Subject: Robot arm for our rental welding cells

Hello,

We rent laser welding cells to small metal shops. We own the cells, service them and pay for every repair. Our customers can't find enough welders, so we need a six-axis collaborative robot arm that guides a hand laser torch along taught seams. We would take 600 a year. It is a middle-priced product.

The arm must carry 10 kg at 1,300 mm reach, on top of the torch and its holder. Base and shoulder should turn at 180°/s, and base and wrist a full turn each way. Seams must repeat within 0.1 mm. The tool face is ISO 9409-1-50-4-M6.

The torch weighs 0.9 kg, with a body 36.5 mm wide and a round 32 mm handle. It fires only when its nozzle touches the work, so it must be electrically isolated from the arm.

The cells use welding tables 25 mm thick with 28 mm holes on a 100 mm grid. Nobody may drill them. The arm must stand within a 450 mm circle, and after a move return to within 2 mm at full reach. Without its mount and torch it may weigh 42 kg, so that two people can lift it.

Our cabinet supplies 48 V, 30 A lasting and 60 A peak. The shops are dusty, so IP54 please. People work beside the arm: it must sense contact, and any stop must hold the arm and shut off the beam, whatever its electronics do.

Our technicians must be able to change a joint on site with hand tools, without scrapping its neighbours.

The maker is a precision machine shop. It has no heat-treatment furnace, and its drills reach no deeper than twelve diameters.

Regards,
Head of fleet service

**Design reasoning**

**What the shoulder has to hold**

The worst static case is the arm stretched out level. The payload, centred at the flange, asks 10 × 9.81 × 1.30 = 128 N m of the shoulder. Torch and holder, budgeted at 1.9 kg, add 24 N m. The arm beyond the shoulder, about 16 kg at a mean radius near 0.85 m, adds 133 N m. That makes about 285 N m, and about 295 N m when the wrist is turned so that the flange reaches 1.35 m. The elbow sees about 130 N m, and nearly 140 N m in that pose.

Repeating within 0.1 mm rules out ordinary planetary gears: one arc minute of backlash at 1,300 mm is already 0.38 mm. I take strain wave reducers with built-in crossed roller bearings.

For base and shoulder I choose size 32 at 121:1 with a 3.2 N m frameless motor. Motor × ratio × 0.75 gives 290 N m, and the reducer's own limit is 281 N m lasting and 459 N m peak. At 180°/s the motor turns at 30 × 121 = 3,630 rpm, under its 3,800. The elbow gets size 25 at 101:1, 140 N m lasting and 204 N m peak. The wrists get size 17 with 49 N m, against about 25 N m needed.

One joint size throughout would simplify spares, but a large joint at the elbow weighs about 4 kg more, and 4 × 9.81 × 0.608 = 24 N m is torque the shoulder does not have. So there are three sizes, with barrels of 148, 116 and 90 mm.

**A joint with a hole through it**

A full turn each way with 30 A passing through leaves two choices: slip rings, which wear, or leads that twist. I make every motor shaft hollow and run a cable tube through it, turning with the output. Its bore is 21 mm in the base, shoulder and elbow and 12 mm in the wrists, so a power plug of 15.5 × 8.2 or 10.2 × 5.2 mm passes. The loose leads are tied at the boards and wind round each other in the tube. Each harness section ends at the next board, so a damaged one is changed alone.

Behind the motor sit a spring brake, encoders on motor and output, and the drive board, all under one cap. The large brake holds 5 × 121 = 605 N m, twice the static load. Comparing motor current and both encoders senses contact. Torque sensors would be finer, but would add cost and another part to repair in every joint.

The cabinet feeds three separate 48 V rails, for the motor bridges, the control electronics and the brakes. The pendant's stop button or the cell's door opens all three. A turning motor can feed back only into the first, so the gate drivers go dead and the springs shut the brakes whatever a controller does. The same relays open an interlock of the laser source. The shoulder at rated torque and full speed draws 281 × 3.14 / 0.75 / 48 = 24.5 A, and about 40 A at its peak, before the losses in motor and bridge. The controller must keep the sum of all axes within the supply.

**Links that come apart**

Bonded tubes would be light and stiff, but a failed joint would take its tube with it. Mine slide dry onto spigots and are held by radial screws, with a dowel in a notch to set the angle. The worst twist comes when the base brakes with the upper arm upright. 605 N m at a 52 mm radius is 0.58 kN on each of the 20 M5 screws at the shoulder end. At the elbow end twelve screws would bear 0.97 kN each if all of it got there, and I estimate the grip at only 1.1 kN a screw. So there are sixteen, at 0.73 kN; stopping the shoulder and tube uses up part. The forearm tube's M4 screws come closer, with up to 0.57 kN against an estimated 0.68 kN. As the grip is an estimate, both tubes still need a slip test.

The upper tube is 6061, 112 mm across with a 4.5 mm wall. A mean 205 N m along its 441 mm lets the tool sag about 0.6 mm, which repeats. An 80 mm tube of the same weight would sag about twice as much.

Housings, base and elbow bend are A356 aluminium, cast in gravity dies; the housings and the bend have sand cores. Milling branched hollows from solid would waste most of the block, and pressure-die tooling is hard to repay at 600 arms. The foundry heat-treats them to T6 before machining, since the maker has no furnace. The thick ledge inside each large housing lies far from the riser, so it is cast against iron chills.

The drill limit shapes that ledge too. It lies 60 mm behind the mouth, and a 4.2 mm drill for an M5 thread may stand out only 50 mm. I use steel inserts with an M8 × 1 outer thread: their 7 mm drill may stand out 84 mm, and steel threads survive repeated repairs.

Shafts, flanges and motor cases are turned. Caps are moulded PC-ABS on foam gaskets. A lip seal closes each turning gap, and silicone bands and collars cover the radial screws; a technician peels or slides them away by hand.

**Standing on a table nobody may drill**

Clamps at the table's edge would dictate where the arm stands. Switchable magnets don't, but three of 3 kN at 151 mm radius slip at about 3 × 3,000 × 0.18 × 0.151 = 245 N m, while the base drive peaks at 459 N m. So I combine them with two pins through table holes 141 mm apart diagonally. At a brake stop each takes 605 / 0.141 = 4.3 kN.

Two round pins would fight the pitch errors of table and plate. One pin is therefore round in its foot, and the other has flats in a slot that points at the first. M12 screws from below clamp the table and hold the arm against tipping.

**Holding the torch**

A turned spacer and a phenolic laminate block carry the holder, and no screw bridges the block. A two-part clamp grips the round handle but leaves the torch free to slide and turn. A fork at its rear settles both: a cross pin stops the slide, and two set screws aim it. A replacement torch is thus set the same way.

**Building and repairing it**

Each motor is closed up on the bench and goes into its housing from the front, followed by the reducer, output flange and cable tube. Brake, encoders and board go in from the rear. The arm is then built upward from the plate, and the harness is plugged in last, before the caps. To change a joint, a technician takes off its cap and covers, cuts the cable ties, unplugs the leads and undoes the radial screws at both ends. Both neighbours stay whole.

**Check against the request**

- 10 kg at 1,300 mm beside the torch: missed as a lasting load in the worst pose. The shoulder needs about 295 N m against 281, and the elbow is at its limit. The peaks cover short moves, but for the arm as drawn I have the controller limit a long hold at full stretch to just under 9 kg centred at the flange, and to less if it sits further out. That hold takes 97% of the motor's rated torque in a closed joint, so its heat must be measured too. For the full 10 kg the shoulder must get the next larger reducer, which makes a fourth joint size, and a motor with a tenth in hand: 1.1 × 295 / 121 / 0.75 = 3.6 N m, at 3,630 rpm. The step from the elbow's size to the shoulder's already weighs about 4 kg, so whether this one stays within the 4.2 kg still free must be worked out first, and the elbow's load must be measured.
- 180°/s: met at base and shoulder.
- Full turn at base and wrist: met by the joints, ±360°. There are no hard stops; the controller alone keeps the range. Whether the torch's sleeve can follow a full turn is to be tested.
- 0.1 mm repeatability: to be tested.
- Tool face: met, with four M6 on a 50 mm circle, a 63 mm spigot, a 31.5 mm recess and a 6 mm pin hole.
- Torch isolation: to be tested. The bolted path is broken, but the torch's leads and sleeve bypass the block. A path through the circuits of trigger and button pad could pass for the nozzle's touch and let the beam fire in the air, so the tool board separates them galvanically: an isolating converter feeds both, and their signals pass through isolators.
- Undrilled table: met, the pins use its own holes.
- 450 mm circle: met, 406 mm with the magnet levers swung out.
- Return within 2 mm: not shown. Pin play of 0.07 mm each way over 141 mm becomes 0.64 mm each way at 1,300 mm. The base's own pins add about 0.2 mm each way if it is lifted off its plate. From one end of the play to the other that makes 1.7 mm on nominal holes, and the tolerance and wear of real ones add more. The tables' holes must be measured; if they use up the rest, the flatted pin, which has 0.04 mm of the play in its slot, must fit closer.
- 42 kg: met as drawn, 37.8 kg; open with the larger shoulder drive. Plate, magnets, feet and pins add about 12.4 kg and are lifted separately.
- 48 V supply: the 60 A peak is met for any one axis, at about 40 A plus losses. For the 30 A lasting, the losses must still be worked out and added to the shoulder's 24.5 A. All axes together rely on the controller.
- IP54, contact sensing and stopping: to be tested. A sensed contact doesn't open the cabinet's relays yet: the drive boards need a fail-safe line to them. Without torque sensors, gear friction will mask light touches. The force on someone struck or pinned has to be measured against ISO/TS 15066. Where a blow is too hard, the arm must move more slowly beside people; where it still pins too hard, the joints that press must get torque sensors after all.
- Joint change on site: met in the layout; the time is to be tested.
- Middle price: not costed; the parts list must be priced before release.

I have the first castings of every housing X-rayed at the ledge.

The model below still has the smaller shoulder drive and no torque sensors. The drive holds up its release, and so do the missing line for contact stops and the unpriced parts list, and the contact force and the elbow's load until they are measured.

design.py (build123d, millimetres) builds the pieces and their assembly, and ends with product, the parts list, where each made piece names the folder of its shop programs. Part 1 of 4:

FILE: design.py
"""Six-axis collaborative arm, 10 kg at 1300 mm, on a magnetic mounting plate, with a hand laser torch in a holder."""

import math
from collections import defaultdict
from dataclasses import dataclass, replace

from build123d import *


# ---------------------------------------------------------------- links and pose
BASE_HEIGHT = 61  # mounting face to joint 1; axis 2 lies 160 above the mounting face
UPPER_ARM, FOREARM = 608, 566
BEND_DROP, BEND_REACH = 62, 86  # the forearm's axis beyond the elbow's face; its tube's end from axis 3
POSE = (22, 35, 76.5, 17, 71, -170)  # axes 1 to 6, from the arm standing straight up
LIMITS = (360, 360, 160, 360, 360, 360)

# ---------------------------------------------------------------- sizes that all joints share
FIT = 0.02  # a side, off every turned pilot
SPIGOT_FIT, TUBE_FIT = 0.06, 0.03  # a side, off the spigots between the links, and off those in the tubes
PILOT_FIT = 0.005  # a side, at the pilots and bearing seats that centre the wave generator and the output encoder
GRIP = 0.005  # a side, on the one pressed ring of each ball bearing, and on a motor's front flange in its case
BOND = 0.03  # a side, for adhesive
LEAD = 0.5  # lead-in chamfer
BAND, TURNING_GAP = 2, 0.5
COLLAR_BORE = 0.98  # share of what a band or collar grips; each is drawn with its free bore and its fitted outside
CAST_FILLET = 2
RIM_SLANT = 21
RIM_SLOPE = math.tan(math.radians(RIM_SLANT))
BRANCH_TAPER = 2  # a branch is so much slimmer where it leaves its barrel
SCREW_SUNK = 0.4  # a radial screw's head under the round face
CAP_BEAD, CAP_LIP = 2.5, 0.8
CAP_WALL = 2.4
CAP_RIB, CAP_RIB_DEPTH, CAP_TAB, CAP_PLAY, CAP_RIB_ANGLES = 1.4, 5, 3, 0.15, range(30, 331, 20)  # ribs whose ends centre a cap in its housing
SKIM = 0.6  # a side, milled out of a cored bore where something must fit or pass
CAP_ROWS = ((0, 0), (0.1, 0.005), (0.2, 0.01), (0.35, 0.019), (0.5, 0.03), (0.68, 0.05), (0.87, 0.09), (0.965, 0.15), (1, 0.23))  # share of the height, inset as a share of the radius
CREASE_AT, CREASE_STEP, CROWN_SLOPE = -0.06, 1.2, math.tan(math.radians(12))
SEAM, SEAM_DEPTH = 1.1, 0.5  # the fine grooves on caps, insulator and torch
GASKET, GASKET_SQUEEZE = 3, 1  # closed-cell foam under each cap
PEG, PEG_LENGTH, PEG_AT, PEG_OUT = 4, 10, 4, 3  # the radial dowel that clocks each end of a tube
WELL, BOSS, POST_POCKET, BOSS_FLOOR = 6.4, 10, 1.5, 2  # round the three screws of a cap
POST_ANGLES, CAP_POST, POST_STUD = (60, 180, 300), 10, 6
BRAKE_SCREW_ANGLES, HEAD_SCREW_ANGLES, BRAKE_BOSS, BRAKE_PILOT = (30, 150, 270), (90, 210, 330), 6, 1.2
BRAKE_FLOAT = 1  # between the shaft's shoulder and the brake disc, which slides on its key until both its faces grip
MOTOR_SCREW, MOTOR_SCREW_ANGLES, MOTOR_SCREW_FLOOR = 2.5, (90, 270), 1.3  # they hold a motor together
LEAD_SLOT, TIE = 8, (2.5, 1)  # the motor leads' way out of their case; width and thickness of a cable tie
SEAL_WIDTH, BEARING_WIDTH, SPRING_GAP, REAR_WALL = 4, 7, 1, 9.5
TAIL_BEARING_WIDTH, RING_THICKNESS, RING_GAP = 4, 3, 1.5
TUBE_FLANGE, TUBE_SCREW_ANGLES = 3, (60, 180, 300)  # the flange that squares a cable tube on the output's hub
RING_HUB, RING_LIP, RING_THREAD, RING_PITCH = 5.5, 1, 2.5, 0.5  # an encoder ring screws on like a union nut
HEAT_BRIDGE, HEAT_PLATE, HEAT_PAD = (21, 46, 28), 5, 1  # inner edge, outer radius and half width; thickness of its plate and of its pad
HEAT_NOTCH, HEAT_SCREWS, HEAT_SCREW_ANGLES, HEAT_SCREW_SUNK = (36.5, 26, 5.5), 42, (-29, 29), 3.3  # round the motor's plug: root, width, rounding
BOARD, BRACKET, BRACKET_WIDTH, BRACKET_FOOT = 1.6, 1, 7, 5.8
CONTROL_LEAD, LEAD_GAP, CUSHION = 2.6, 0.1, 4  # the bus's four-core lead; between two leads; length of the sponge under a tie
BRAKE_LEAD, ENCODER_LEAD = 1.2, 1.6
SOCKET_ANGLES = {"tube": 120, "motor": 240, "brake": 93, "encoder": 166}
SERVICE_TURN = 120  # the leads of motor, brake and encoder start so far round the brake from their sockets
LEAD_SLOT_ANGLE = SOCKET_ANGLES["motor"] - SERVICE_TURN
# Width, thickness, socket, plug's grip. Each lead of the bus has a plug at one end at least that passes through its cable tube.
CONNECTORS = {"Large bus": (15.5, 8.2, 18.2, 8), "Small bus": (10.2, 5.2, 9, 6), "Control": (10, 4.8, 6, 2), "Tool bus": (12, 4.8, 6, 2),
              "Large motor": (21, 8, 13, 9), "Small motor": (12, 5.2, 9, 5), "Two-pole": (6, 4.5, 5, 1.5), "Signal": (9.5, 4, 3.5, 1.2)}
# Hole, and places along the socket; of a bus, the pin that is marked plus comes first.
POWER_PINS = {"Large bus": (2.7, (-3.6, 3.6)), "Small bus": (1.9, (2.5, -2.5)), "Large motor": (3.2, (-6.5, 0, 6.5)), "Small motor": (1.8, (-3.5, 0, 3.5))}
# XT60PW-M and XT30PW-M: the pins ahead of the body's back; the two anchor tabs ahead of the pins, and apart; length and width of a tab's hole.
ANCHORS = {"Large bus": (1.85, 6, 13.5, (1.7, 0.6)), "Small bus": (-4.1, 10, 11, (1, 1))}
PIN_PLAY, PIN_OUT = 0.2, 0.8  # in its hole; what is left of it under the board
PITCH = {2.5: 0.45, 3: 0.5, 4: 0.7, 5: 0.8, 6: 1, 8: 1.25, 12: 1.75, 20: 1.5}
CLEARANCE = {2.5: 2.9, 3: 3.4, 4: 4.5, 5: 5.5, 6: 6.6, 8: 9, 12: 13}
SOCKET_HEAD = {2.5: (4.5, 2), 3: (5.5, 2.5), 4: (7, 3), 5: (8.5, 4), 6: (10, 5), 8: (13, 6), 12: (18, 10)}  # ISO 4762: head, key
WASHER = {5: (5.3, 10, 1), 6: (6.4, 12, 1.6), 8: (8.4, 16, 1.6), 12: (13, 24, 2.5)}  # ISO 7089: bore, outside, thickness
INSERT, INSERT_SUNK = {3: (5, 0.5, 6), 4: (6, 0.75, 8), 5: (8, 1, 10)}, 0.3  # steel thread inserts: outer thread, its pitch, length
LEDGE_PLAY = 0.3  # a side, round the motor case
LEDGE_CHILLS, LEDGE_CHILL, LEDGE_CHILL_PITCH = 9, 30, 30  # a large housing's ledge is cast against chills: count, length, degrees apart
BACK_CHILL_ANGLE = -45  # one more lies on the ledge's back, where the ring runs out into the branch's sand
COUNTERSINK = 2.24  # ISO 10642: head over thread
PRESSED, SLIDING = -0.02, 0.03  # reamers for a dowel's two ends
CLOCKING = 0.2  # round the dowel in a flexspline, which its pilot centres and its screws hold
SEAT_POSITION, DOWEL_POSITION = 0.03, 0.02  # tolerance zones of the seats that centre a motor's shaft, and of a dowel's hole beside a pilot


@dataclass(frozen=True)
class Spigot:
    """The end of a link that enters an output flange or a tube, and takes its ring of radial screws"""
    radius: float
    bore: float
    length: float
    screw: int
    screw_length: int
    screws: int
    dowel: int
    dowel_radius: float
    screw_at: float
    peg: bool = False

    fit = property(lambda p: TUBE_FIT if p.peg else SPIGOT_FIT)
    relief = property(lambda p: p.screw - 0.5 if p.dowel else 0)  # so deep it is bored out over the screw heads in an output flange


@dataclass(frozen=True)
class Bus:
    """One size of the harness's plugs and ties"""
    name: str
    core: float  # a power core, over its insulation
    pitch: float  # from core to core
    beside: float  # from their middle to the control lead, under a tie

    kind = property(lambda b: b.name + " bus")
    plug_axis = property(lambda b: CONNECTORS[b.kind][1] / 2)  # of the lying plug, above its board
    thickest_lead = property(lambda b: max(b.core, CONTROL_LEAD))


LARGE_BUS = Bus("Large", core=3.6, pitch=7.2, beside=13.25)  # 4 mm2
SMALL_BUS = Bus("Small", core=2.4, pitch=5, beside=10.6)  # 2 mm2
TOOL_BUS = Bus("Tool", core=1.2, pitch=0, beside=4)  # one core only, the return, 0.22 mm2


@dataclass(frozen=True)
class Tail:
    """Shaft, brake, encoders and board: one set for the three big joints and one for the wrist"""
    name: str
    bearing: str
    tail_bearing: str
    journal: float  # radii from here on
    bearing_outside: float
    seat: float
    shaft_bore: float
    tail_bearing_outside: float
    seal: float
    tube: float
    tube_bore: float
    brake: float
    posts: float
    ring: float
    board: float
    board_hole: float
    sockets: float
    key: int  # widths and lengths from here on
    key_length: int
    key_depth: float
    circlip: float
    circlip_groove: float
    circlip_depth: float
    snap: tuple  # the front bearing's two snap rings: thickness, radial width, groove's width, groove's depth
    brake_height: float
    brake_screw: int
    board_post: int
    motor_lead: float
    lead_run: float  # the radius at which the motor's leads lie round the brake
    bus: Bus  # toward the cable tube; toward the branch every board has the large one
    branch: tuple  # that side's direction, its middle's distance from the axis, and the backs of its bus socket and control socket

    motor = property(lambda t: t.name + " motor")
    tube_pilot = property(lambda t: t.tube + 0.5)
    branch_tie = property(lambda t: t.branch[2] + sum(CONNECTORS[LARGE_BUS.kind][2:]) + CUSHION / 2 + 0.5)


@dataclass(frozen=True)
class Size:
    """One size of joint. Its z runs from the face of the driven link toward the cap, and its branch points along +x."""
    name: str
    tail: Tail
    spigot: Spigot
    radius: float
    wall: float
    height: float  # of the branch's axis
    band: float
    rim: float  # middle of the slanted rim, above the branch's axis
    crown: float  # top of the cap, above the branch's axis
    blend: float
    floor: float  # of the output flange; this and all below
    gear: float  # radii of the reducer: outside, circular spline, teeth, raceway, and its two bolt circles
    spline: float
    teeth: float
    raceway: float
    gear_bolts: float
    spline_bolts: float
    spline_width: float
    raceway_width: float
    hat_width: float
    screw: int
    gear_screws: int
    gear_screw_length: int
    spline_screws: int
    spline_screw_length: int
    dowel_length: int
    flange: float  # thickness of the front flange and of the motor case's flange
    ledge: float  # thickness of the housing's ledge
    stator: float  # radii of the motor: outside, air gap, rotor's bore, case
    air_gap: float
    rotor_bore: float
    case: float
    stack: float
    end_turns: float

    mouth = property(lambda s: s.band + TURNING_GAP)
    seat = property(lambda s: s.gear + SPIGOT_FIT - FIT)
    hat_bore = property(lambda s: s.raceway - 0.5)
    wiper = property(lambda s: (s.gear - 3, s.gear + 1))  # the lip seal in the turning gap: its track and its seat
    dowel = property(lambda s: s.screw + 1)  # through reducer, motor and ledge
    cap_pilot = property(lambda s: s.radius - s.wall + SKIM)
    z_floor = property(lambda s: s.spigot.length + 0.5)
    z_gear = property(lambda s: s.z_floor + s.floor)
    z_hub = property(lambda s: s.z_gear - 13)
    z_tube = property(lambda s: s.z_hub - TUBE_FLANGE)
    z_shaft = property(lambda s: s.z_gear - 6.5)
    z_hub_end = property(lambda s: s.z_shaft - 0.8)
    z_cam = property(lambda s: s.z_gear + 0.5)
    z_cam_end = property(lambda s: s.z_cam + s.tail.key_length + 2)
    z_raceway = property(lambda s: s.z_gear + s.spline_width)
    z_hat = property(lambda s: s.z_raceway + s.raceway_width)
    z_front = property(lambda s: s.z_hat + s.hat_width)
    z_case = property(lambda s: s.z_front + s.flange)
    z_ledge = property(lambda s: s.z_case + s.flange)
    z_dowel = property(lambda s: s.z_hat + 0.5)
    z_collar = property(lambda s: s.z_case - 2)
    z_front_bearing = property(lambda s: s.z_collar - BEARING_WIDTH)
    z_front_seal = property(lambda s: s.z_front_bearing - 2.5 - SEAL_WIDTH)
    z_stack = property(lambda s: s.z_case + 3 + s.end_turns)
    z_wall = property(lambda s: s.z_stack + s.stack + s.end_turns + 1.5)
    z_brake = property(lambda s: s.z_wall + REAR_WALL)
    z_brake_end = property(lambda s: s.z_brake + s.tail.brake_height)
    z_head = property(lambda s: s.z_brake_end + BRAKE_BOSS)
    z_shaft_end = property(lambda s: s.z_head - RING_GAP - RING_LIP)
    z_output_ring = property(lambda s: s.z_head + BOARD + RING_GAP)
    z_tube_end = property(lambda s: s.z_output_ring + RING_HUB)
    z_board = property(lambda s: s.z_brake_end + s.tail.board_post)
    z_lead = property(lambda s: s.z_wall - 1.5)
    z_wiper = property(lambda s: s.z_gear - SEAL_WIDTH / 2)
    lead = property(lambda s: min(s.tail.sockets, s.stator - 4))
    z_rim = property(lambda s: s.height + s.rim)
    z_cap_pilot = property(lambda s: round(s.z_rim - s.cap_pilot * RIM_SLOPE) - CAP_TAB - 2)
    z_top = property(lambda s: s.height + s.crown)


@dataclass(frozen=True)
class Housing:
    size: Size
    reach: float  # axis to the branch's face
    end: float  # radius of that face
    end_wall: float
    spigot: Spigot


LARGE_SPIGOT = Spigot(radius=65, bore=55, length=15.5, screw=6, screw_length=16, screws=12, dowel=4, dowel_radius=60, screw_at=8.25)
MEDIUM_SPIGOT = Spigot(radius=51, bore=43, length=12, screw=5, screw_length=12, screws=8, dowel=4, dowel_radius=47.2, screw_at=7)
SMALL_SPIGOT = Spigot(radius=37, bore=30, length=9.5, screw=4, screw_length=12, screws=6, dowel=3, dowel_radius=33.8, screw_at=5.75)
# The tubes go on dry, so each joint comes off whole. Their radial screws, 10.9, grip with 1.1 kN (M5) and 0.68 kN (M4); the brakes ask 0.73 and 0.57 at most.
ARM_SPIGOT = Spigot(radius=52, bore=43.5, length=28, screw=5, screw_length=12, screws=20, dowel=0, dowel_radius=0, screw_at=10, peg=True)
ELBOW_SPIGOT = Spigot(radius=52, bore=43.5, length=22, screw=5, screw_length=12, screws=16, dowel=0, dowel_radius=0, screw_at=7.75, peg=True)
FOREARM_SPIGOT = Spigot(radius=37, bore=30, length=24, screw=4, screw_length=10, screws=16, dowel=0, dowel_radius=0, screw_at=9, peg=True)
WRIST_SPIGOT = replace(SMALL_SPIGOT, peg=True)

LARGE_TAIL = Tail("Large", "6808", "6705", journal=20, bearing_outside=26, seat=19, shaft_bore=15, tail_bearing_outside=16, seal=24, tube=12.5, tube_bore=10.5,
                  brake=38, posts=34, ring=27, board=47, board_hole=10, sockets=42, key=4, key_length=12, key_depth=2.5,
                  circlip=1.75, circlip_groove=1.85, circlip_depth=1, snap=(1.5, 2.3, 1.6, 0.75),
                  brake_height=18, brake_screw=25, board_post=22, motor_lead=2.3, lead_run=47.5, bus=LARGE_BUS, branch=(0, 1.35, 10.75, 10.75))
SMALL_TAIL = Tail("Small", "6805", "6702", journal=12.5, bearing_outside=18.5, seat=12, shaft_bore=9, tail_bearing_outside=10.5, seal=16, tube=7.5, tube_bore=6,
                  brake=30, posts=26.5, ring=19, board=37.5, board_hole=7.5, sockets=33, key=3, key_length=8, key_depth=1.8,
                  circlip=1.2, circlip_groove=1.3, circlip_depth=0.55, snap=(1.2, 1.5, 1.3, 0.5),
                  brake_height=14, brake_screw=20, board_post=17, motor_lead=1.5, lead_run=34.5, bus=SMALL_BUS, branch=(30, 15.3, -5, 7.5))

LARGE = Size("Large", LARGE_TAIL, LARGE_SPIGOT, radius=74, wall=5, height=99, band=17.5, rim=56, crown=94, blend=7, floor=8,
             gear=71, spline=55, teeth=41.5, raceway=57, gear_bolts=66, spline_bolts=50, spline_width=14, raceway_width=24, hat_width=4,
             screw=5, gear_screws=12, gear_screw_length=50, spline_screws=16, spline_screw_length=30, dowel_length=20, flange=6, ledge=11,
             stator=52, air_gap=31, rotor_bore=22, case=56, stack=26, end_turns=6)
MEDIUM = Size("Medium", LARGE_TAIL, MEDIUM_SPIGOT, radius=58, wall=4.5, height=82, band=14, rim=47, crown=87, blend=9, floor=7,
              gear=55, spline=42.5, teeth=32, raceway=44, gear_bolts=51, spline_bolts=38.5, spline_width=10, raceway_width=20, hat_width=3.5,
              screw=4, gear_screws=12, gear_screw_length=40, spline_screws=16, spline_screw_length=25, dowel_length=18, flange=5, ledge=8.5,
              stator=42.5, air_gap=28, rotor_bore=22, case=46, stack=20, end_turns=5)
SMALL = Size("Small", SMALL_TAIL, SMALL_SPIGOT, radius=45, wall=4, height=68, band=12, rim=31, crown=67, blend=11, floor=6.5,
             gear=40, spline=30, teeth=22.5, raceway=31.5, gear_bolts=37, spline_bolts=27, spline_width=6.5, raceway_width=17, hat_width=3,
             screw=3, gear_screws=12, gear_screw_length=35, spline_screws=16, spline_screw_length=20, dowel_length=14, flange=4, ledge=7.5,
             stator=30, air_gap=18.5, rotor_bore=14, case=32.5, stack=13, end_turns=4)

TURRET = Housing(LARGE, reach=91, end=74, end_wall=7, spigot=LARGE_SPIGOT)
SHOULDER = Housing(LARGE, reach=99, end=71, end_wall=8, spigot=ARM_SPIGOT)
ELBOW = Housing(MEDIUM, reach=68, end=58, end_wall=5, spigot=ELBOW_SPIGOT)
WRIST = Housing(SMALL, reach=58, end=45, end_wall=4, spigot=WRIST_SPIGOT)

# ---------------------------------------------------------------- tubes, bend and their covers
UPPER_TUBE, FOREARM_TUBE = 56, 40.5  # radii
UPPER_TUBE_LENGTH = UPPER_ARM - SHOULDER.reach - ELBOW.reach
FOREARM_TUBE_LENGTH = FOREARM - BEND_REACH - WRIST.reach
BEND_END, BEND_SECTIONS = 50, 9
BEND_WALL, BEND_END_WALL = 4, 7
FLARE_RIM, FLARE_LENGTH, FLARE_WALL = 4, 27, 2.5
ELBOW_COLLAR, WRIST_COLLAR = (BEND_END, 17, 5), (SMALL.radius, 12, 2)  # radius, length, rounding

# ---------------------------------------------------------------- base and mounting plate
BASE_RADIUS, BASE_FOOT, BASE_WALL, CAST_DRAFT = 98, 15, 6, 2
BASE_RIM, BASE_RIM_HEIGHT = 99, 11  # a ledge round the foot
BASE_BOLTS, BASE_BOLT_HOLE, BASE_SPOT = 85, 8.5, (18, 1.3)  # four M8 on a 170 circle
NOTCH_ROOT, NOTCH_ROUND, NOTCH_HALF_ANGLE = 74.5, 10, 44
BASE_PIN, BASE_PIN_ANGLES, BASE_PIN_CIRCLE = 6, (11, 191), 90
BASE_PIN_DEPTH, BASE_PIN_SLOT = 7, 8  # the first pin stands in a hole, the second in a slot of that length which points at it
BASE_SHOULDER, BASE_TIE_AT = BASE_HEIGHT - BASE_WALL - 1, 53  # the hollow's ceiling, and the radius of the cable bracket that hangs from it
INLET_ANGLE, INLET_HEIGHT, INLET_PAD, INLET_THREAD = 55, 21, 15, 20  # low and level, so that plug and cable stay under the shoulder
PLATE, PLATE_HUB, PLATE_ARM, PLATE_REACH = 10, 104, 70, 198
MAGNET, MAGNET_AT, MAGNET_ANGLES = (80, 60, 58), 151, (0, 120, 240)
MAGNET_SCREWS, MAGNET_SHAFT, LEVER_HUB = (56, 40), 6, 16
MAGNET_SIDE_SCREWS = (50, 30)  # apart, and above the table
MAGNET_SHAFT_ENDS = (MAGNET[2] - 20, MAGNET[2] + PLATE + 12)
BASE_Z = MAGNET[2] + PLATE
TABLE_GRID, TABLE_HOLE, TABLE = 100, 28, 25  # welding table of system 28: grid, holes, thickness
FOOT, FOOT_CLEAR = 22, 0.1  # radius of the two feet under the plate; they end just short of the magnets' faces
FOOT_SPIGOT, FOOT_SOCKET = 8, 12
FOOT_SLOT, FOOT_DOWEL = 24, 15  # the second foot's slot, which points at the first, and the dowel that keeps it so to a degree
PIN_COLLAR, PIN_COLLAR_HEIGHT, PIN_RECESS, PIN_RECESS_DEPTH = 19, 5, 10, 12.5  # a table pin's collar, and the recess for its screw's head
TABLE_TOP = TABLE + PIN_COLLAR_HEIGHT  # the magnets stand on it, so far above the pins' lower ends

# ---------------------------------------------------------------- tool end and torch; z runs out along axis 6, y is the torch's top
TOOL_RADIUS, TOOL_LENGTH, TOOL_BOSS, TOOL_WEB = 38.5, 19.5, 33, (25.5, 32)
LIGHT_BORE, LIGHT_WIDTH, LIGHT_STEP = 35.5, 7, 1.6
LIGHT_SLEEVE = (2.4, 3.3, 4)  # round the light's leads: bore, outside, length
LIGHT_GASKET, LIGHT_SEAT = 1, 0.7  # foam on each side of the light ring, free and squeezed
TOOL_SOCKET_ANGLES, TOOL_SOCKET_AT, LIGHT_LEAD_ANGLE = (45, 135), 10, 270
TOOL_SOCKET_THREAD, TOOL_SOCKET_SPOT, TOOL_SOCKET_LENGTH = (12, 1), (15, 0.9), 7.5  # M8 panel socket with M12 x 1 mounting thread
LIGHT_NOTCH, LIGHT_SOCKET = (22.5, 5), (19, 300)  # the tool board's notch for those leads: root, width; radius and angle of their socket
TOOL_BUS_SOCKET, TOOL_TIE_AT, TOOL_LOOP = (-18, 3), 15, (9.5, 11)  # on the tool board: the socket's back; the tie ahead of it; the middle and radius of the leads' loop
TOOL_SCREWS, TOOL_POSTS, TOOL_POST_ANGLES, TOOL_POST, TOOL_BOARD = 22, 23, (90, 180, 350), 8, 28
FLANGE_GROOVE, FLANGE_NECK, FLANGE_SHOULDER, FLANGE_FACE = (30, 33), 37.5, 45, 50
FLANGE_GROOVE_FLOOR = FLANGE_NECK - 1.5
FLANGE_HOLLOW = 16.5
ISO_SPIGOT, ISO_RECESS, ISO_CIRCLE, ISO_PIN = 31.5, 15.75, 25, 6  # ISO 9409-1-50-4-M6, radii and pin
SPACER_RADIUS, SPACER_END = 36.5, 85
SPACER_FLUTE, SPACER_FLUTE_ANGLES = (2.5, 0.3, 15), (75, 115)  # radius, depth, length
SPACER_BORE, SPACER_HOLLOW, SPACER_FLOOR = 19, 22, 8
LOBE, LOBE_RADIUS, LOBES = 12, 27.5, ((-3, 3), (72, 123), (177, 183), (237, 303))  # pockets between the spacer's bosses
INSULATOR_RADII, INSULATOR_STEP, INSULATOR_END = (39.5, 38.5), 100, 131
INSULATOR_SEAM = 126
INSULATOR_SCREWS, INSULATOR_SCREW_ANGLES, INSULATOR_DOWEL_ANGLE, INSULATOR_FLOOR = 28, (30, 150, 210, 330), 50, 18
INSULATOR_CORES, INSULATOR_CORE_AT, INSULATOR_CORE_ANGLES = (11, 39), 30, (0, 70, 95, 120, 180, 245, 270, 295)  # blind holes that lighten it: diameter, depth
HOLDER_WIDTH, HOLDER_TOP, HOLDER_HEEL, HOLDER_END, HOLDER_SCREWS = 34, 18, -24, 208, (18, 24)
HOLDER_WEB, HOLDER_RIM, HOLDER_DOWELS, SEAT_DOWELS = 3, 4, (9, -15), (-8, 8)
HANDLE, HANDLE_ROOT, HANDLE_RAKE, HANDLE_LENGTH = 16, (-10, 287), 22, 150
CLAMP_AT, CLAMP_LENGTH, CLAMP_WIDTH, CLAMP_DEPTH, CLAMP_GAP, CLAMP_SCREWS, SEAT_SCREWS = 64, 26, 54, 24, 1, 42, 18
PAD, PAD_AT, PAD_SCREW_AT = (45, 45, 14), 186, 152
TORCH_WIDTH, TORCH_REAR, TORCH_NOSE, TORCH_TIP = 36.5, 222, 388, 495
TORCH_TOP, TORCH_BEVEL, TORCH_DECK = 18, 10, 15  # the mirror housing's top and the bevel behind it; the top of the lens drawers
TORCH_TOP_COVER, TORCH_SIDE_COVER = (27, 35, 252), (22, 41, 265)  # width, length, middle
FORK_WIDTH, FORK_HEEL, FORK_END, FORK_PIN = 50, -16, 240, (4, 50)
FORK_PLAY, FORK_GAP = 0.75, 1.5  # between the torch and each cheek, and between its rear face and the floor
FORK_SCREWS, FORK_DOWELS, FORK_MIDDLE, FORK_FLOOR, FORK_SET_SCREW_AT = 18, 16, -3, 7, 232
FORK_SLOT, FORK_ROOT = TORCH_WIDTH + 2 * FORK_PLAY, TORCH_REAR - FORK_GAP

BELOW = (Align.CENTER, Align.CENTER, Align.MAX)
ABOVE = (Align.CENTER, Align.CENTER, Align.MIN)


# ================================================================ features
def chamfered(corners):
    """The points of an outline; a corner given as (a, b, size) is chamfered."""
    points = []
    for k, (a, b, *size) in enumerate(corners):
        for other in (corners[k - 1], corners[(k + 1) % len(corners)]) if size else ():
            share = size[0] / math.dist((a, b), other[:2])
            points.append((a + (other[0] - a) * share, b + (other[1] - b) * share))
        if not size:
            points.append((a, b))
    return points


def section(corners, plane=Plane.XZ):
    """A sketch of an outline; on the XZ plane its points are (radius, z), to be revolved."""
    with BuildSketch(plane) as sketch:
        Polygon(*chamfered(corners), align=None)
    return sketch.sketch


def ring(inside, outside, start, end):
    return [(inside, start), (outside, start), (outside, end), (inside, end)]


def polar(radius, angle, z=0.0):
    return Vector(radius * math.cos(math.radians(angle)), radius * math.sin(math.radians(angle)), z)


def spread(count, first=0.0):
    return [first + 360 * k / count for k in range(count)]


def on_face(radius, z, angles, looks=1):
    """Places on a bolt circle, in a face that looks along +z (1) or -z (-1)."""
    return [Location(Plane(polar(radius, a, z), z_dir=(0, 0, looks))) for a in angles]


def on_round(radius, z, angles):
    """Places round a cylinder, looking outward."""
    return [Location(Plane(polar(radius, a, z), x_dir=(0, 0, 1), z_dir=polar(1, a))) for a in angles]


def grid(width, height):
    return [Pos(x * width / 2, y * height / 2) for x in (-1, 1) for y in (-1, 1)]


@dataclass
class Holes:
    """A pattern of like holes. Each place is a mouth, with its z out of the metal."""
    places: list
    d: float
    depth: float
    kind: str = "drill"  # or "ream" or "tap"
    blind: bool = False
    countersink: float = 0
    counterbore: tuple = ()  # diameter, depth
    above: float = 0  # how far the cut starts above the mouth, on a round or sloping face
    fine: float = 0  # pitch of a fine thread

    @property
    def pitch(self):
        return self.fine or PITCH.get(self.d, 0)

    @property
    def core(self):
        return round(self.d - self.pitch, 2 if self.d < 3 else 1) if self.kind == "tap" else self.d

    @property
    def drilled(self):
        """Depth of the drill's full diameter."""
        return self.depth + self.blind * {"tap": 2 * self.pitch, "ream": 0.6, "drill": 0}[self.kind]

    def moved(self, frame):
        return Holes([frame * p for p in self.places], *list(vars(self).values())[1:])


def cut_holes(patterns):
    for holes in patterns:
        r, top = holes.d / 2, holes.above
        wide = max(holes.countersink / 2, holes.counterbore[0] / 2 if holes.counterbore else r)
        outline = [(0, top + 0.01), (wide, top + 0.01)]
        if holes.countersink:
            outline = [(0, top + 0.01), (wide + top + 0.01, top + 0.01), (r, r - wide)]
        if holes.counterbore:
            outline += [(wide, -holes.counterbore[1]), (r, -holes.counterbore[1])]
        if holes.blind and holes.kind == "tap":
            outline += [(r, -holes.depth), (holes.core / 2, -holes.depth), (holes.core / 2, -holes.drilled), (0, -holes.drilled - 0.3 * holes.core)]
        else:
            outline += [(r, -holes.drilled), (0, -holes.drilled - 0.6 * r * holes.blind)]
        with BuildPart(mode=Mode.PRIVATE) as drill:
            revolve(section(outline), Axis.Z)
        with Locations(*holes.places):
            add(drill.part, mode=Mode.SUBTRACT)


def spigot_section(spigot):
    """A spigot on z = 0, with a root that reaches into its link."""
    return [(0, -1), (spigot.radius - spigot.fit, -1), (spigot.radius - spigot.fit, spigot.length, 0.8), (0, spigot.length)]


def spigot_holes(spigot):
    angles = spread(spigot.screws, 180 / spigot.screws)
    holes = [Holes(on_round(spigot.radius, spigot.screw_at, angles), spigot.screw, spigot.radius - spigot.bore + 1, "tap")]
    if spigot.dowel:
        holes.append(Holes(on_face(spigot.dowel_radius, spigot.length, [0]), spigot.dowel + PRESSED, spigot.dowel + 2, "ream", blind=True))
    if spigot.peg:
        holes.append(Holes(on_round(spigot.radius, PEG_AT, [180]), PEG + PRESSED, spigot.radius - spigot.bore + 1, "ream"))
    return holes


def cut_relief(spigot, frame):
    if spigot.relief:
        with Locations(frame * Pos(0, 0, spigot.length)):
            Cylinder(spigot.bore + SKIM, spigot.relief, align=BELOW, mode=Mode.SUBTRACT)


def radial_holes(spigot, outside):
    """The countersunk holes in the flange or tube that lies over a spigot."""
    places = on_round(outside - SCREW_SUNK, spigot.screw_at, spread(spigot.screws, 180 / spigot.screws))
    return Holes(places, CLEARANCE[spigot.screw], outside - spigot.radius + 0.5, countersink=COUNTERSINK * spigot.screw, above=SCREW_SUNK)


# ================================================================ housings and caps
def branch_frame(h):
    return Location(Plane((h.reach, 0, h.size.height), x_dir=(0, 0, 1), z_dir=(1, 0, 0)))


def rim_plane(s, lift=0.0):
    return Plane((0, 0, s.z_rim + lift), x_dir=(1, 0, RIM_SLOPE), z_dir=(-RIM_SLOPE, 0, 1))


def tee(h, inset, start):
    """Barrel and branch, blended, inset from the outside; both run on past their ends."""
    s, past = h.size, 15
    root = s.radius - BRANCH_TAPER - (h.end < s.radius) * 2
    tip = root + (h.end - root) * (h.reach + past) / h.reach
    with BuildPart() as body:
        with Locations((0, 0, start)):
            Cylinder(s.radius - inset, s.z_top + 40 - start, align=ABOVE, rotation=(0, 0, 180))
        with Locations(Plane((0, 0, s.height), x_dir=(0, 0, -1), z_dir=(1, 0, 0))):
            Cone(root - inset, tip - inset, h.reach + past, align=ABOVE)
        fillet(body.edges().filter_by(GeomType.BSPLINE), s.blend + inset)
    return body.part


def housing_skin(h):
    s = h.size
    with BuildPart() as skin:
        add(tee(h, 0, s.mouth))
        split(bisect_by=rim_plane(s), keep=Keep.BOTTOM)
        split(bisect_by=Plane.YZ.offset(h.reach), keep=Keep.BOTTOM)
        revolve(section(spigot_section(h.spigot), Plane(branch_frame(h) * Plane.XZ.location)), Axis((0, 0, s.height), (1, 0, 0)))
    return skin.part


def seat_section(s, stock=0.0):
    """The seats of wiper and reducer and the ledge that the reducer is screwed to, from the mouth inward"""
    seat, bore, wiper, z_step = s.seat - stock, s.case + LEDGE_PLAY - stock, s.wiper[1], s.z_wiper + SEAL_WIDTH
    mouth = [(seat, -20)] if stock else [(wiper + LEAD, -20), (wiper + LEAD, s.mouth), (wiper, s.mouth + LEAD), (wiper, z_step), (seat + 0.3, z_step), (seat, z_step + 0.3)]
    return [*mouth, (seat, s.z_ledge - stock), (bore, s.z_ledge - stock), (bore, s.z_ledge + s.ledge + 1)]


def housing_room(h, stock=0.0):
    """The hollow, which runs out through all three openings"""
    s, z_over = h.size, h.size.z_ledge + h.size.ledge
    with BuildPart() as room:
        add(tee(h, s.wall, 0))
        split(bisect_by=Plane.YZ.offset(h.reach - h.end_wall), keep=Keep.BOTTOM)
        fillet(room.faces().filter_by(Axis.X).sort_by(Axis.X)[-1].edges(), CAST_FILLET)
        with Locations(branch_frame(h) * Pos(0, 0, -h.end_wall - 1)):
            Cylinder(h.spigot.bore, h.end_wall + h.spigot.length + 25, align=ABOVE)
        revolve(section([(0, -1), (s.radius + 0.6, -1), (s.radius + 0.6, z_over, 2), (0, z_over)], Plane.XZ.rotated((0, 0, 180))), Axis.Z, mode=Mode.SUBTRACT)
        revolve(section([(0, -20), *seat_section(s, stock), (0, z_over + 1)], Plane.XZ.rotated((0, 0, 180))), Axis.Z)
        if stock:
            fillet([e for e in room.edges().filter_by(GeomType.CIRCLE) if abs(e.radius - s.seat + stock) + abs(e.arc_center.Z - s.z_ledge + stock) < 0.01], CAST_FILLET)
        if s is not SMALL:
            fillet([e for e in room.edges().filter_by(GeomType.CIRCLE) if abs(e.radius - s.radius + s.wall) + abs(e.arc_center.Z - z_over) < 0.01], CAST_FILLET)
    return room.part


def gear_angles(s):
    return spread(s.gear_screws, 180 / s.gear_screws)


def ledge_holes(s):
    """For the inserts that take the reducer's screws, and for its dowel. Each is wide enough for a drill of 12 diameters to reach it from the mouth"""
    thread, pitch, _ = INSERT[s.screw]
    return [Holes(on_face(s.gear_bolts, s.z_ledge, gear_angles(s), -1), thread, s.ledge + 2 * pitch, "tap", blind=True, fine=pitch),
            Holes(on_face(s.gear_bolts, s.z_ledge, [0], -1), s.dowel + SLIDING, s.z_dowel + s.dowel_length + 0.5 - s.z_ledge, "ream", blind=True)]


def housing_holes(h):
    return [*ledge_holes(h.size), *[holes.moved(branch_frame(h)) for holes in spigot_holes(h.spigot)]]


def make_housing(h):
    with BuildPart() as housing:
        add(housing_skin(h))
        add(housing_room(h), mode=Mode.SUBTRACT)
        with Locations((0, 0, h.size.z_cap_pilot)):
            Cylinder(h.size.cap_pilot, h.size.crown, align=ABOVE, rotation=(0, 0, 180), mode=Mode.SUBTRACT)
        cut_relief(h.spigot, branch_frame(h))
        cut_holes(housing_holes(h))
    return housing.part


def slanted_round(radius, z, slope):
    """A sketch that is round seen along z, and rises toward +x."""
    with BuildSketch(Plane((0, 0, z), x_dir=(1, 0, slope), z_dir=(-slope, 0, 1))) as sketch:
        Ellipse(radius * math.hypot(1, slope) + 1e-4, radius)
    return sketch.sketch


def cap_seat(s):
    """Height of the middle of the cap's rim, on its squeezed gasket."""
    return s.z_rim + (GASKET - GASKET_SQUEEZE) * math.hypot(1, RIM_SLOPE)


def cap_crown(s, inset):
    """The wedge, inset from the outside: a sloping, rounded crown, and beyond the crease a flat facet. Its skirt runs on under the rim."""
    skirt, crease, top, far = cap_seat(s) - 1, CREASE_AT * s.radius - inset / 2, s.z_top - inset, s.radius + 10
    middle = top + CREASE_STEP - CREASE_AT * s.radius * CROWN_SLOPE
    rows = [slanted_round(s.radius * (1 - narrow) - inset, skirt + rise * (middle - skirt), RIM_SLOPE + rise * (CROWN_SLOPE - RIM_SLOPE)) for rise, narrow in CAP_ROWS]
    with BuildPart() as crown:
        loft(rows)
        extrude(section([(crease - 1, top + 4), (crease, top), (far, top), (far, top + 30)]), far, both=True, mode=Mode.SUBTRACT)
    return crown.part


def post_tops(s):
    """Where the three posts end; the cable bracket lies under the first two."""
    return [polar(s.tail.posts, a, s.z_board + BOARD + CAP_POST + BRACKET * (k < 2)) for k, a in enumerate(POST_ANGLES)]


def cap_seam(s):
    """The groove that runs along the crease's foot and on down both sides to the bead."""
    middle, low, high = CREASE_AT * s.radius + SEAM / 2, s.z_rim, s.z_top + 4
    with BuildPart(mode=Mode.PRIVATE) as seam:
        extrude(section([(middle - 0.3 * SEAM, low), (middle + 0.3 * SEAM, low), (middle + 0.7 * SEAM, high), (middle - 0.7 * SEAM, high)]), s.radius + 1, both=True)
        add(cap_crown(s, SEAM_DEPTH), mode=Mode.SUBTRACT)
    return seam.part


def cap_rib(s, outside, height):
    """One rib with its draft and lead-in, standing on its tip"""
    inside = max(s.cap_pilot - CAP_RIB_DEPTH, s.tail.board + 0.8)
    with BuildPart(mode=Mode.PRIVATE) as rib:
        extrude(section(ring(inside, outside, -CAP_RIB / 2, CAP_RIB / 2), Plane.XY), height, taper=-0.5)
        chamfer(rib.edges().group_by(Axis.Z)[0].sort_by(Axis.X)[-1], 1)
    return rib.part


def cap_rib_places(s):
    return [Rot(0, 0, a) * Pos(0, 0, s.z_rim + polar(s.cap_pilot, a).X * RIM_SLOPE - CAP_TAB) for a in CAP_RIB_ANGLES]


def cap_skin(s):
    seat, seam, tab = cap_seat(s), cap_seam(s), cap_rib(s, s.cap_pilot - CAP_PLAY, CAP_TAB + GASKET + 1)
    with BuildPart() as skin:
        add(cap_crown(s, 0))
        add(seam, mode=Mode.SUBTRACT)
        split(bisect_by=rim_plane(s, seat - s.z_rim + 1), keep=Keep.TOP)
        loft([slanted_round(s.radius + CAP_LIP, seat, RIM_SLOPE), slanted_round(s.radius + CAP_LIP, seat + CAP_BEAD, RIM_SLOPE)])
        with Locations(*cap_rib_places(s)):
            add(tab)
        for top in post_tops(s):
            with Locations(top + (0, 0, BOSS_FLOOR)):
                Cone(WELL / 2, WELL / 2 + 0.5, 25, align=ABOVE, mode=Mode.SUBTRACT)
                Cylinder(CLEARANCE[3] / 2, BOSS_FLOOR, align=BELOW, mode=Mode.SUBTRACT)
    return skin.part


def cap_room(s):
    """The cap's hollow round its ribs and its three bosses, each with a pocket that finds its post"""
    rib = cap_rib(s, s.radius + 1, s.crown)
    with BuildPart() as room:
        add(cap_crown(s, CAP_WALL))
        with Locations(*cap_rib_places(s)):
            add(rib, mode=Mode.SUBTRACT)
        boss = [(0, 0), (WELL / 2 + 0.1, 0), (WELL / 2 + 0.5, -POST_POCKET), (BOSS / 2, -POST_POCKET), (BOSS / 2 + 0.6, 25), (0, 25)]
        for top in post_tops(s):
            revolve(section(boss, Plane(top, x_dir=(1, 0, 0), z_dir=(0, -1, 0))), Axis(top, (0, 0, 1)), mode=Mode.SUBTRACT)
    return room.part


def make_cap(s):
    with BuildPart() as cap:
        add(cap_skin(s))
        add(cap_room(s), mode=Mode.SUBTRACT)
    return cap.part


def gasket_ovals(s):
    return [(r * math.hypot(1, RIM_SLOPE), r) for r in (s.cap_pilot + 0.2, s.radius)]


def make_cap_gasket(s):
    with BuildPart() as gasket:
        with BuildSketch():
            inner, outer = gasket_ovals(s)
            Ellipse(*outer)
            Ellipse(*inner, mode=Mode.SUBTRACT)
        extrude(amount=GASKET)
    return gasket.part


def band_section(s):
    return ring(math.floor(4 * COLLAR_BORE * (s.radius - BAND)) / 4, s.radius, 0, s.band)


def make_band(s):
    """Covers a ring of radial screws."""
    with BuildPart() as band:
        revolve(section(band_section(s)), Axis.Z)
    return band.part


# ================================================================ inside a joint
def output_flange_section(s):
    t, outside, neck = s.tail, s.radius - BAND, s.gear - 0.5
    z_seal, track, z_track = s.z_shaft + 0.5, s.wiper[0], s.z_wiper - TURNING_GAP
    return [(t.tube_pilot, s.z_hub, LEAD), (t.seal + 3, s.z_hub, 1), (t.seal + 3, s.z_floor), (s.spigot.radius, s.z_floor), (s.spigot.radius, 0, LEAD),
            (outside, 0, 0.3), (outside, s.band, 0.3), (neck, s.band), (neck, z_track), (track, z_track), (track, s.z_gear + 2, 0.8),
            (s.spline + FIT, s.z_gear + 2, LEAD), (s.spline + FIT, s.z_gear), (t.seal, s.z_gear, LEAD),
            (t.seal, z_seal), (t.seat + 1, z_seal), (t.seat + 1, s.z_hub_end), (t.tube_pilot, s.z_hub_end, 0.3)]


def spline_angles(s):
    return spread(s.spline_screws, 180 / s.spline_screws)


def tube_screws(s, z):
    return on_face(s.tail.seat - 1, z, TUBE_SCREW_ANGLES, -1)


def output_flange_holes(s):
    dowel = s.spigot.dowel
    return [Holes(on_face(s.spline_bolts, s.z_gear, spline_angles(s)), CLEARANCE[s.screw], s.floor),
            Holes(on_face(s.spline_bolts, s.z_gear, [180]), dowel + PRESSED, s.floor, "ream"),
            Holes(on_face(s.spigot.dowel_radius, s.z_gear + 2, [0]), dowel + SLIDING, s.floor + 2, "ream"),
            Holes(tube_screws(s, s.z_hub), 3, s.z_hub_end - s.z_hub, "tap"),
            radial_holes(s.spigot, s.radius - BAND)]


def make_output_flange(s):
    with BuildPart() as flange:
        revolve(section(output_flange_section(s)), Axis.Z)
        cut_holes(output_flange_holes(s))
    return flange.part


def threaded_end(pilot, radius, z):
    """The end of a shaft or tube that an encoder ring screws onto: its pilot, and its fine thread with run-out."""
    return [(pilot, z - RING_THREAD - 1.4), (radius - BOND, z - RING_THREAD - 1), (radius - BOND, z, 0.3)]


def cable_tube_section(s):
    """The flange's face, the pilot and the journal are turned in one chucking."""
    t, z_journal = s.tail, s.z_shaft_end - TAIL_BEARING_WIDTH - 1
    flange, pilot, shank = t.seat + 3, t.tube_pilot - FIT / 2, t.tube + 0.2
    return [(t.tube_bore, s.z_tube), (flange, s.z_tube, 0.3), (flange, s.z_hub, 0.3), (pilot, s.z_hub), (pilot, s.z_hub_end), (shank, s.z_hub_end + 1), (shank, z_journal - 1),
            (t.tube - PILOT_FIT, z_journal), *threaded_end(t.tube - PILOT_FIT, t.tube, s.z_tube_end), (t.tube_bore, s.z_tube_end)]


def cable_tube_holes(s):
    return [Holes(tube_screws(s, s.z_tube), CLEARANCE[3], TUBE_FLANGE)]


def make_cable_tube(s):
    with BuildPart() as tube:
        revolve(section(cable_tube_section(s)), Axis.Z)
        cut_holes(cable_tube_holes(s))
    return tube.part


def motor_shaft_section(s):
    """The two grooves are cut afterwards."""
    t, seat, journal, rotor = s.tail, s.tail.seat - 0.01, s.tail.journal + GRIP, s.rotor_bore - BOND
    bore, z_bore, edge = t.tail_bearing_outside - GRIP, s.z_shaft_end - TAIL_BEARING_WIDTH, (t.journal - t.seat) / 5
    return [(t.shaft_bore, s.z_shaft, 0.3), (seat, s.z_shaft, LEAD), (seat, s.z_cam_end), (journal, s.z_cam_end, edge), (journal, s.z_collar),
            (t.journal + 1.5, s.z_collar), (t.journal + 1.5, s.z_case + 2), (s.rotor_bore + 1.5, s.z_case + 3.5), (s.rotor_bore + 1.5, s.z_stack),
            (rotor, s.z_stack), (rotor, s.z_stack + s.stack + 0.5), (t.journal + 1, s.z_stack + s.stack + 2), (t.journal + 1, s.z_wall),
            (journal, s.z_wall), (journal, s.z_brake - BRAKE_FLOAT, edge), (seat, s.z_brake - BRAKE_FLOAT), *threaded_end(seat, t.seat, s.z_shaft_end),
            (bore, s.z_shaft_end, 0.3), (bore, z_bore), (t.shaft_bore, z_bore)]


def shaft_grooves(s):
    """Floor radius, start and end: for the wave generator's circlip, DIN 471, and for the front bearing's snap ring."""
    t, (_, _, width, depth) = s.tail, s.tail.snap
    return [(t.seat - t.circlip_depth, s.z_cam - t.circlip_groove, s.z_cam), (t.journal - depth, s.z_front_bearing - width, s.z_front_bearing)]


def keyseats(s):
    """Middles of the keyseats of wave generator and brake, which are DIN 6885 A."""
    return [z + 1 + s.tail.key_length / 2 for z in (s.z_cam, s.z_brake)]

def make_motor_shaft(s):
    t = s.tail
    with BuildPart() as shaft:
        revolve(section(motor_shaft_section(s)), Axis.Z)
        for floor, start, end in shaft_grooves(s):
            revolve(section(ring(floor, t.journal + 1, start, end)), Axis.Z, mode=Mode.SUBTRACT)
        with BuildSketch(Plane.YZ.offset(t.seat - t.key_depth)):
            with Locations(*[(0, z) for z in keyseats(s)]):
                SlotOverall(t.key_length, t.key + PRESSED, rotation=90)
        extrude(amount=t.key, mode=Mode.SUBTRACT)
    return shaft.part


def front_flange_section(s):
    t, hub, z_web = s.tail, s.teeth - 1.5 if s is not LARGE else 32, s.z_front_seal + SEAL_WIDTH
    pilot, z_pilot = s.hat_bore - PILOT_FIT, s.z_front - 1.4  # centres the motor in the reducer
    return [(t.seal, s.z_front_seal - 0.5, LEAD), (hub, s.z_front_seal - 0.5, 1), (hub, z_pilot), (pilot, z_pilot, 0.3), (pilot, s.z_front), (s.gear - FIT, s.z_front, LEAD), (s.gear - FIT, s.z_case, LEAD),
            (s.stator + GRIP, s.z_case), (s.stator + GRIP, s.z_case + 2, 0.3), (t.bearing_outside + PILOT_FIT, s.z_case + 2, LEAD), (t.bearing_outside + PILOT_FIT, s.z_front_bearing),
            (t.seal - 1, s.z_front_bearing), (t.seal - 1, z_web), (t.seal, z_web)]


def bore_groove(s):
    """Floor radius, start and end, for the snap ring that shuts the front bearing in."""
    _, _, width, depth = s.tail.snap
    return s.tail.bearing_outside + depth, s.z_collar, s.z_collar + width


def stack_holes(s, z, dowel_fit):
    """The reducer's screws and dowel, where they pass a flange whose front lies at z."""
    return [Holes(on_face(s.gear_bolts, z, gear_angles(s), -1), CLEARANCE[s.screw], s.flange),
            Holes(on_face(s.gear_bolts, z, [0], -1), s.dowel + dowel_fit, s.flange, "ream")]


def motor_screws(s, z):
    return on_face(s.gear_bolts - 0.8, z, MOTOR_SCREW_ANGLES)


def front_flange_holes(s):
    return [*stack_holes(s, s.z_front, PRESSED), Holes(motor_screws(s, s.z_case), MOTOR_SCREW, s.flange, "tap")]


def make_front_flange(s):
    with BuildPart() as flange:
        revolve(section(front_flange_section(s)), Axis.Z)
        revolve(section(ring(s.tail.seal, *bore_groove(s))), Axis.Z, mode=Mode.SUBTRACT)
        cut_holes(front_flange_holes(s))
    return flange.part


def motor_case_section(s):
    t, z_shoulder, z_spring = s.tail, s.z_stack + s.stack, s.z_wall + BEARING_WIDTH + SPRING_GAP
    return [(s.stator, s.z_case, 0.3), (s.gear - FIT, s.z_case, LEAD), (s.gear - FIT, s.z_ledge, 0.8), (s.case, s.z_ledge), (s.case, s.z_brake + BRAKE_PILOT, 0.8),
            (t.brake + FIT, s.z_brake + BRAKE_PILOT, 0.3), (t.brake + FIT, s.z_brake), (t.bearing_outside - 2.5, s.z_brake, 0.3), (t.bearing_outside - 2.5, z_spring),
            (t.bearing_outside + PILOT_FIT, z_spring), (t.bearing_outside + PILOT_FIT, s.z_wall, LEAD),
            (s.stator - 1, s.z_wall), (s.stator - 1, z_shoulder), (s.stator, z_shoulder)]


def heat_screws(z):
    return on_face(HEAT_SCREWS, z, [SOCKET_ANGLES["motor"] + a for a in HEAT_SCREW_ANGLES])


def motor_case_holes(s):
    holes = [*stack_holes(s, s.z_case, SLIDING), Holes(motor_screws(s, s.z_ledge), CLEARANCE[MOTOR_SCREW], s.flange, counterbore=(5, s.flange - MOTOR_SCREW_FLOOR)),
             Holes(on_face(s.tail.posts, s.z_wall, BRAKE_SCREW_ANGLES, -1), 3, REAR_WALL, "tap")]
    if s.tail is LARGE_TAIL:
        holes.append(Holes(heat_screws(s.z_brake + BRAKE_PILOT), 3, 6.5, "tap", blind=True))
    return holes


def make_motor_case(s):
    with BuildPart() as case:
        revolve(section(motor_case_section(s)), Axis.Z)
        cut_holes(motor_case_holes(s))
        with BuildSketch(Plane.XY.offset(s.z_wall - 1).rotated((0, 0, LEAD_SLOT_ANGLE))):  # the leads lie in it while the case goes through the ledge
            SlotCenterPoint((s.case, 0), (s.lead, 0), LEAD_SLOT)
        extrude(amount=REAR_WALL + 5, mode=Mode.SUBTRACT)
    return case.part


def heat_bridge_height(t):
    return t.brake_height + t.board_post - BRAKE_PILOT - HEAT_PAD


def heat_bridge_sketch():
    (inside, outside, half), (root, width, rounding) = HEAT_BRIDGE, HEAT_NOTCH
    with BuildSketch() as sketch:
        Circle(outside)
        with Locations((inside, 0)):
            RectangleRounded(outside, 2 * half, 3, align=(Align.MIN, Align.CENTER), mode=Mode.INTERSECT)
        with Locations((root, 0)):
            RectangleRounded(outside, width, rounding, align=(Align.MIN, Align.CENTER), mode=Mode.SUBTRACT)
    return sketch.sketch


def heat_bridge_holes(t):
    height = heat_bridge_height(t)
    return [Holes(on_face(HEAT_SCREWS, height, HEAT_SCREW_ANGLES), CLEARANCE[3], height, counterbore=(6, HEAT_SCREW_SUNK))]


def heat_bridge_arch(t):
    """Radius and height of the room that it leaves for brake and encoder."""
    return t.brake + 0.8, heat_bridge_height(t) - HEAT_PLATE


def make_heat_bridge(t):
    """A plate under the large board's transistors and shunts, on two legs that take their heat into the motor case."""
    with BuildPart() as bridge:
        extrude(heat_bridge_sketch(), heat_bridge_height(t))
        Cylinder(*heat_bridge_arch(t), align=ABOVE, mode=Mode.SUBTRACT)
        cut_holes(heat_bridge_holes(t))
    return bridge.part


def make_heat_pad():
    inside, _, half = HEAT_BRIDGE
    with BuildPart() as pad:
        with Locations((inside, 0)):
            Box(HEAT_NOTCH[0] - inside, 2 * half - 6, HEAT_PAD, align=(Align.MIN, Align.CENTER, Align.MIN))
    return pad.part


def bus_frame(angle):
    """Its x runs between the bus's two power cores; with the control lead beside them, the three lie evenly about that angle."""
    return Rot(0, 0, angle) * Pos(0, -(CONTROL_LEAD + LEAD_GAP) / 2)


def bus_row(b, tied=False):
    """Where the two power cores and the control lead lie across the bus: in a cable tube, or under a tie."""
    return -b.pitch / 2, b.pitch / 2, b.beside if tied else (b.pitch + b.core + CONTROL_LEAD) / 2 + LEAD_GAP


def tie_legs(b):
    return -(b.pitch + b.core + TIE[1]) / 2 - LEAD_GAP, b.beside + (CONTROL_LEAD + TIE[1]) / 2 + 0.6


def tie_holes(b, frame):
    return [frame * Pos(x, 0) for x in tie_legs(b)]


def bus_side(t, use):
    """The bus toward the tube or toward the branch, and a frame whose x runs outward between its cores."""
    angle, aside, *_ = t.branch
    return (t.bus, bus_frame(SOCKET_ANGLES["tube"])) if use == "tube" else (LARGE_BUS, Rot(0, 0, angle) * Pos(0, -aside))


def tie_frame(t, use):
    """On the bracket over the tube's leads, or on the board under the branch's; x runs across the leads."""
    return bus_side(t, use)[1] * Pos(t.posts / 2 if use == "tube" else t.branch_tie, 0) * Rot(0, 0, 90)


def bus_lanes(t, use):
    """For the plus core, the minus core and the control lead, a frame whose x runs outward along it over the board. Each core meets the pin that is marked for it."""
    b, frame = bus_side(t, use)
    close, looks = bus_row(b)[2], -1 if use == "tube" else 1
    control = Pos(0, close) * Rot(0, 0, math.degrees(math.atan2(b.beside - close, t.posts / 2))) if use == "tube" else Pos(0, b.beside)
    return [*[frame * Pos(0, looks * y) for y in POWER_PINS[b.kind][1]], frame * control]


def socket_backs(t, use):
    """How far out the backs of the bus socket and the control socket lie."""
    return (t.board - 3 + ANCHORS[t.bus.kind][0], t.board - 4) if use == "tube" else t.branch[2:]


def lying_sockets(t, use):
    """Kind and place of the two sockets on the board's top face; x runs from a socket's back toward its plug."""
    b, frame = bus_side(t, use)
    return [(kind, lane * Pos(back, 0) * Rot(0, 0, 180 * (use == "tube"))) for kind, lane, back in zip((b.kind, "Control"), (frame, bus_lanes(t, use)[2]), socket_backs(t, use))]


def socket_feet(kind):
    """Places of a lying power socket's pins, and of its anchor tabs."""
    pins_at, ahead, apart, _ = ANCHORS[kind]
    return [Pos(pins_at, y) for y in POWER_PINS[kind][1]], [Pos(pins_at + ahead, side * apart / 2) for side in (-1, 1)]


def bracket_frame(t):
    return Rot(0, 0, SOCKET_ANGLES["tube"]) * Pos(t.posts / 2, 0) * Rot(0, 0, 90)


def bracket_sizes(t):
    """Half the distance between the bracket's holes, half its bridge's inner span, and the height under it, where the bus plug passes."""
    half = t.posts * math.sin(math.radians(60))
    return half, half - BRACKET_FOOT - BRACKET, 2 * t.bus.plug_axis + BOARD - BRACKET


def bracket_tie(t):
    return bracket_frame(t).inverse() * tie_frame(t, "tube")


def make_cable_bracket(t):
    """A bridge over the bus, under two of the cap's posts; in the base it hangs from two posts of its own."""
    half, span, height = bracket_sizes(t)
    side = [(half + 4, 0), (span, 0), (span, height), (-span, height), (-span, 0), (-half - 4, 0)]
    top = [(-half - 4, BRACKET), (-span - BRACKET, BRACKET), (-span - BRACKET, height + BRACKET), (span + BRACKET, height + BRACKET), (span + BRACKET, BRACKET), (half + 4, BRACKET)]
    with BuildPart() as bracket:
        with BuildSketch(Plane.XZ) as strip:
            Polygon(*side, *top, align=None)
            for x, y, radius in ((span, 0, 2), (span, height, 1), (span + BRACKET, BRACKET, 1), (span + BRACKET, height + BRACKET, 2)):
                fillet([v for v in strip.vertices() if abs(abs(v.X) - x) + abs(v.Y - y) < 0.01], radius * BRACKET)
        extrude(amount=BRACKET_WIDTH / 2, both=True)
        with Locations((-half, 0), (half, 0)):
            Hole(CLEARANCE[3] / 2)
        with Locations(*tie_holes(t.bus, bracket_tie(t))):
            Hole(1.5)
    return bracket.part


def bend_radius(d):
    return 3 * d + 0.8


def motor_socket(t):
    """The middle of its pins, which lie along y."""
    return Rot(0, 0, SOCKET_ANGLES["motor"]) * Pos(t.sockets, 0)


def make_drive_board(t):
    tie, (left, right) = tie_frame(t, "branch"), tie_legs(LARGE_BUS)
    with BuildPart() as board:
        with BuildSketch():
            Circle(t.board)
            Circle(t.board_hole, mode=Mode.SUBTRACT)
            with Locations(tie * Pos((left + right) / 2, -3)):  # the bus's way down to the branch
                RectangleRounded(right - left - 1, t.board, 1.5, align=(Align.CENTER, Align.MAX), mode=Mode.SUBTRACT)
            with Locations(*tie_holes(LARGE_BUS, tie)):
                Circle(1.5, mode=Mode.SUBTRACT)
            with PolarLocations(t.posts, 3, POST_ANGLES[0]):
                Circle(1.6, mode=Mode.SUBTRACT)
            hole, places = POWER_PINS[t.motor]
            with Locations(*[motor_socket(t) * Pos(0, y) for y in places]):
                Circle(hole / 2, mode=Mode.SUBTRACT)
            for kind, place in [lying_sockets(t, use)[0] for use in ("branch", "tube")]:
                (pins, tabs), (length, width) = socket_feet(kind), ANCHORS[kind][3]
                with Locations(*[place * p for p in pins]):
                    Circle(POWER_PINS[kind][0] / 2, mode=Mode.SUBTRACT)
                with Locations(*[place * p for p in tabs]):
                    add(tab_section(length, width), mode=Mode.SUBTRACT)
        extrude(amount=BOARD)
    return board.part


def tab_section(length, width):
    with BuildSketch(mode=Mode.PRIVATE) as tab:
        if length > width:
            SlotOverall(length, width)
        else:
            Circle(width / 2)
    return tab.sketch


# ---------------------------------------------------------------- bought units of a joint
def o_ring_radii(s):
    """Middles of the O-rings in the reducer's front and rear faces."""
    return s.teeth + 1.4, s.gear_bolts - s.screw / 2 - 2.2


def o_ring_groove(radius, z, way):
    return section(ring(radius - 0.7, radius + 0.7, z, z + way * 0.8))


def make_circular_spline(s):
    with BuildPart() as spline:
        revolve(section([(s.teeth, s.z_gear), (s.spline, s.z_gear, 0.3), (s.spline, s.z_raceway), (s.teeth, s.z_raceway)]), Axis.Z)
        revolve(o_ring_groove(o_ring_radii(s)[0], s.z_gear, 1), Axis.Z, mode=Mode.SUBTRACT)
        cut_holes([Holes(on_face(s.spline_bolts, s.z_gear, spline_angles(s), -1), CLEARANCE[s.screw], s.spline_width),
                   Holes(on_face(s.spline_bolts, s.z_gear, [180], -1), s.spigot.dowel + SLIDING, s.spline_width)])
    return spline.part


def raceway(s, play):
    middle, vee = s.z_raceway + s.raceway_width / 2, s.raceway_width / 10
    return [(s.raceway + play, middle - vee), (s.raceway + play + vee, middle), (s.raceway + play, middle + vee)]


def inner_ring_holes(s):
    return [Holes(on_face(s.spline_bolts, s.z_raceway, spline_angles(s), -1), s.screw, 2 * s.screw + 3, "tap", blind=True)]


def make_output_bearing_inner(s):
    z_end = s.z_hat - 1
    with BuildPart() as inner:
        revolve(section([(s.teeth + 0.7, s.z_raceway), (s.raceway - FIT, s.z_raceway), *raceway(s, -FIT), (s.raceway - FIT, z_end), (s.teeth + 0.7, z_end)]), Axis.Z)
        cut_holes(inner_ring_holes(s))
    return inner.part


def make_output_bearing_outer(s):
    with BuildPart() as outer:
        revolve(section([(s.raceway + FIT, s.z_raceway), *raceway(s, FIT), (s.raceway + FIT, s.z_hat), (s.gear - FIT, s.z_hat), (s.gear - FIT, s.z_raceway, 0.3)]), Axis.Z)
        cut_holes([Holes(on_face(s.gear_bolts, s.z_raceway, gear_angles(s), -1), CLEARANCE[s.screw], s.raceway_width)])
    return outer.part


def make_flexspline(s):
    outside, inside, rim = s.teeth - 0.05, s.teeth - 0.8, s.hat_bore
    with BuildPart() as hat:
        revolve(section([(inside, s.z_cam), (outside, s.z_cam), (outside, s.z_hat), (s.gear - FIT, s.z_hat), (s.gear - FIT, s.z_front, 0.3),
                         (rim, s.z_front), (rim, s.z_hat + 0.8), (inside, s.z_hat + 0.8)]), Axis.Z)
        revolve(o_ring_groove(o_ring_radii(s)[1], s.z_front, -1), Axis.Z, mode=Mode.SUBTRACT)
        cut_holes([Holes(on_face(s.gear_bolts, s.z_front, gear_angles(s)), CLEARANCE[s.screw], s.hat_width),
                   Holes(on_face(s.gear_bolts, s.z_front, [0]), s.dowel + CLOCKING, s.hat_width)])
    return hat.part


def cut_keyway(t):
    with Locations((t.seat - t.key_depth + t.key + 0.1, 0, 0)):
        Box(t.key, t.key + FIT, 400, align=(Align.MAX, Align.CENTER, Align.CENTER), mode=Mode.SUBTRACT)


def make_wave_generator(s):
    t, outside, z_race = s.tail, s.teeth - 0.85, s.z_raceway - 0.5
    with BuildPart() as cam:
        revolve(section([(t.seat, s.z_cam), (outside, s.z_cam), (outside, z_race - 1), (t.seat + 5, z_race - 1), (t.seat + 5, s.z_cam_end), (t.seat, s.z_cam_end)]), Axis.Z)
        cut_keyway(t)
    return cam.part
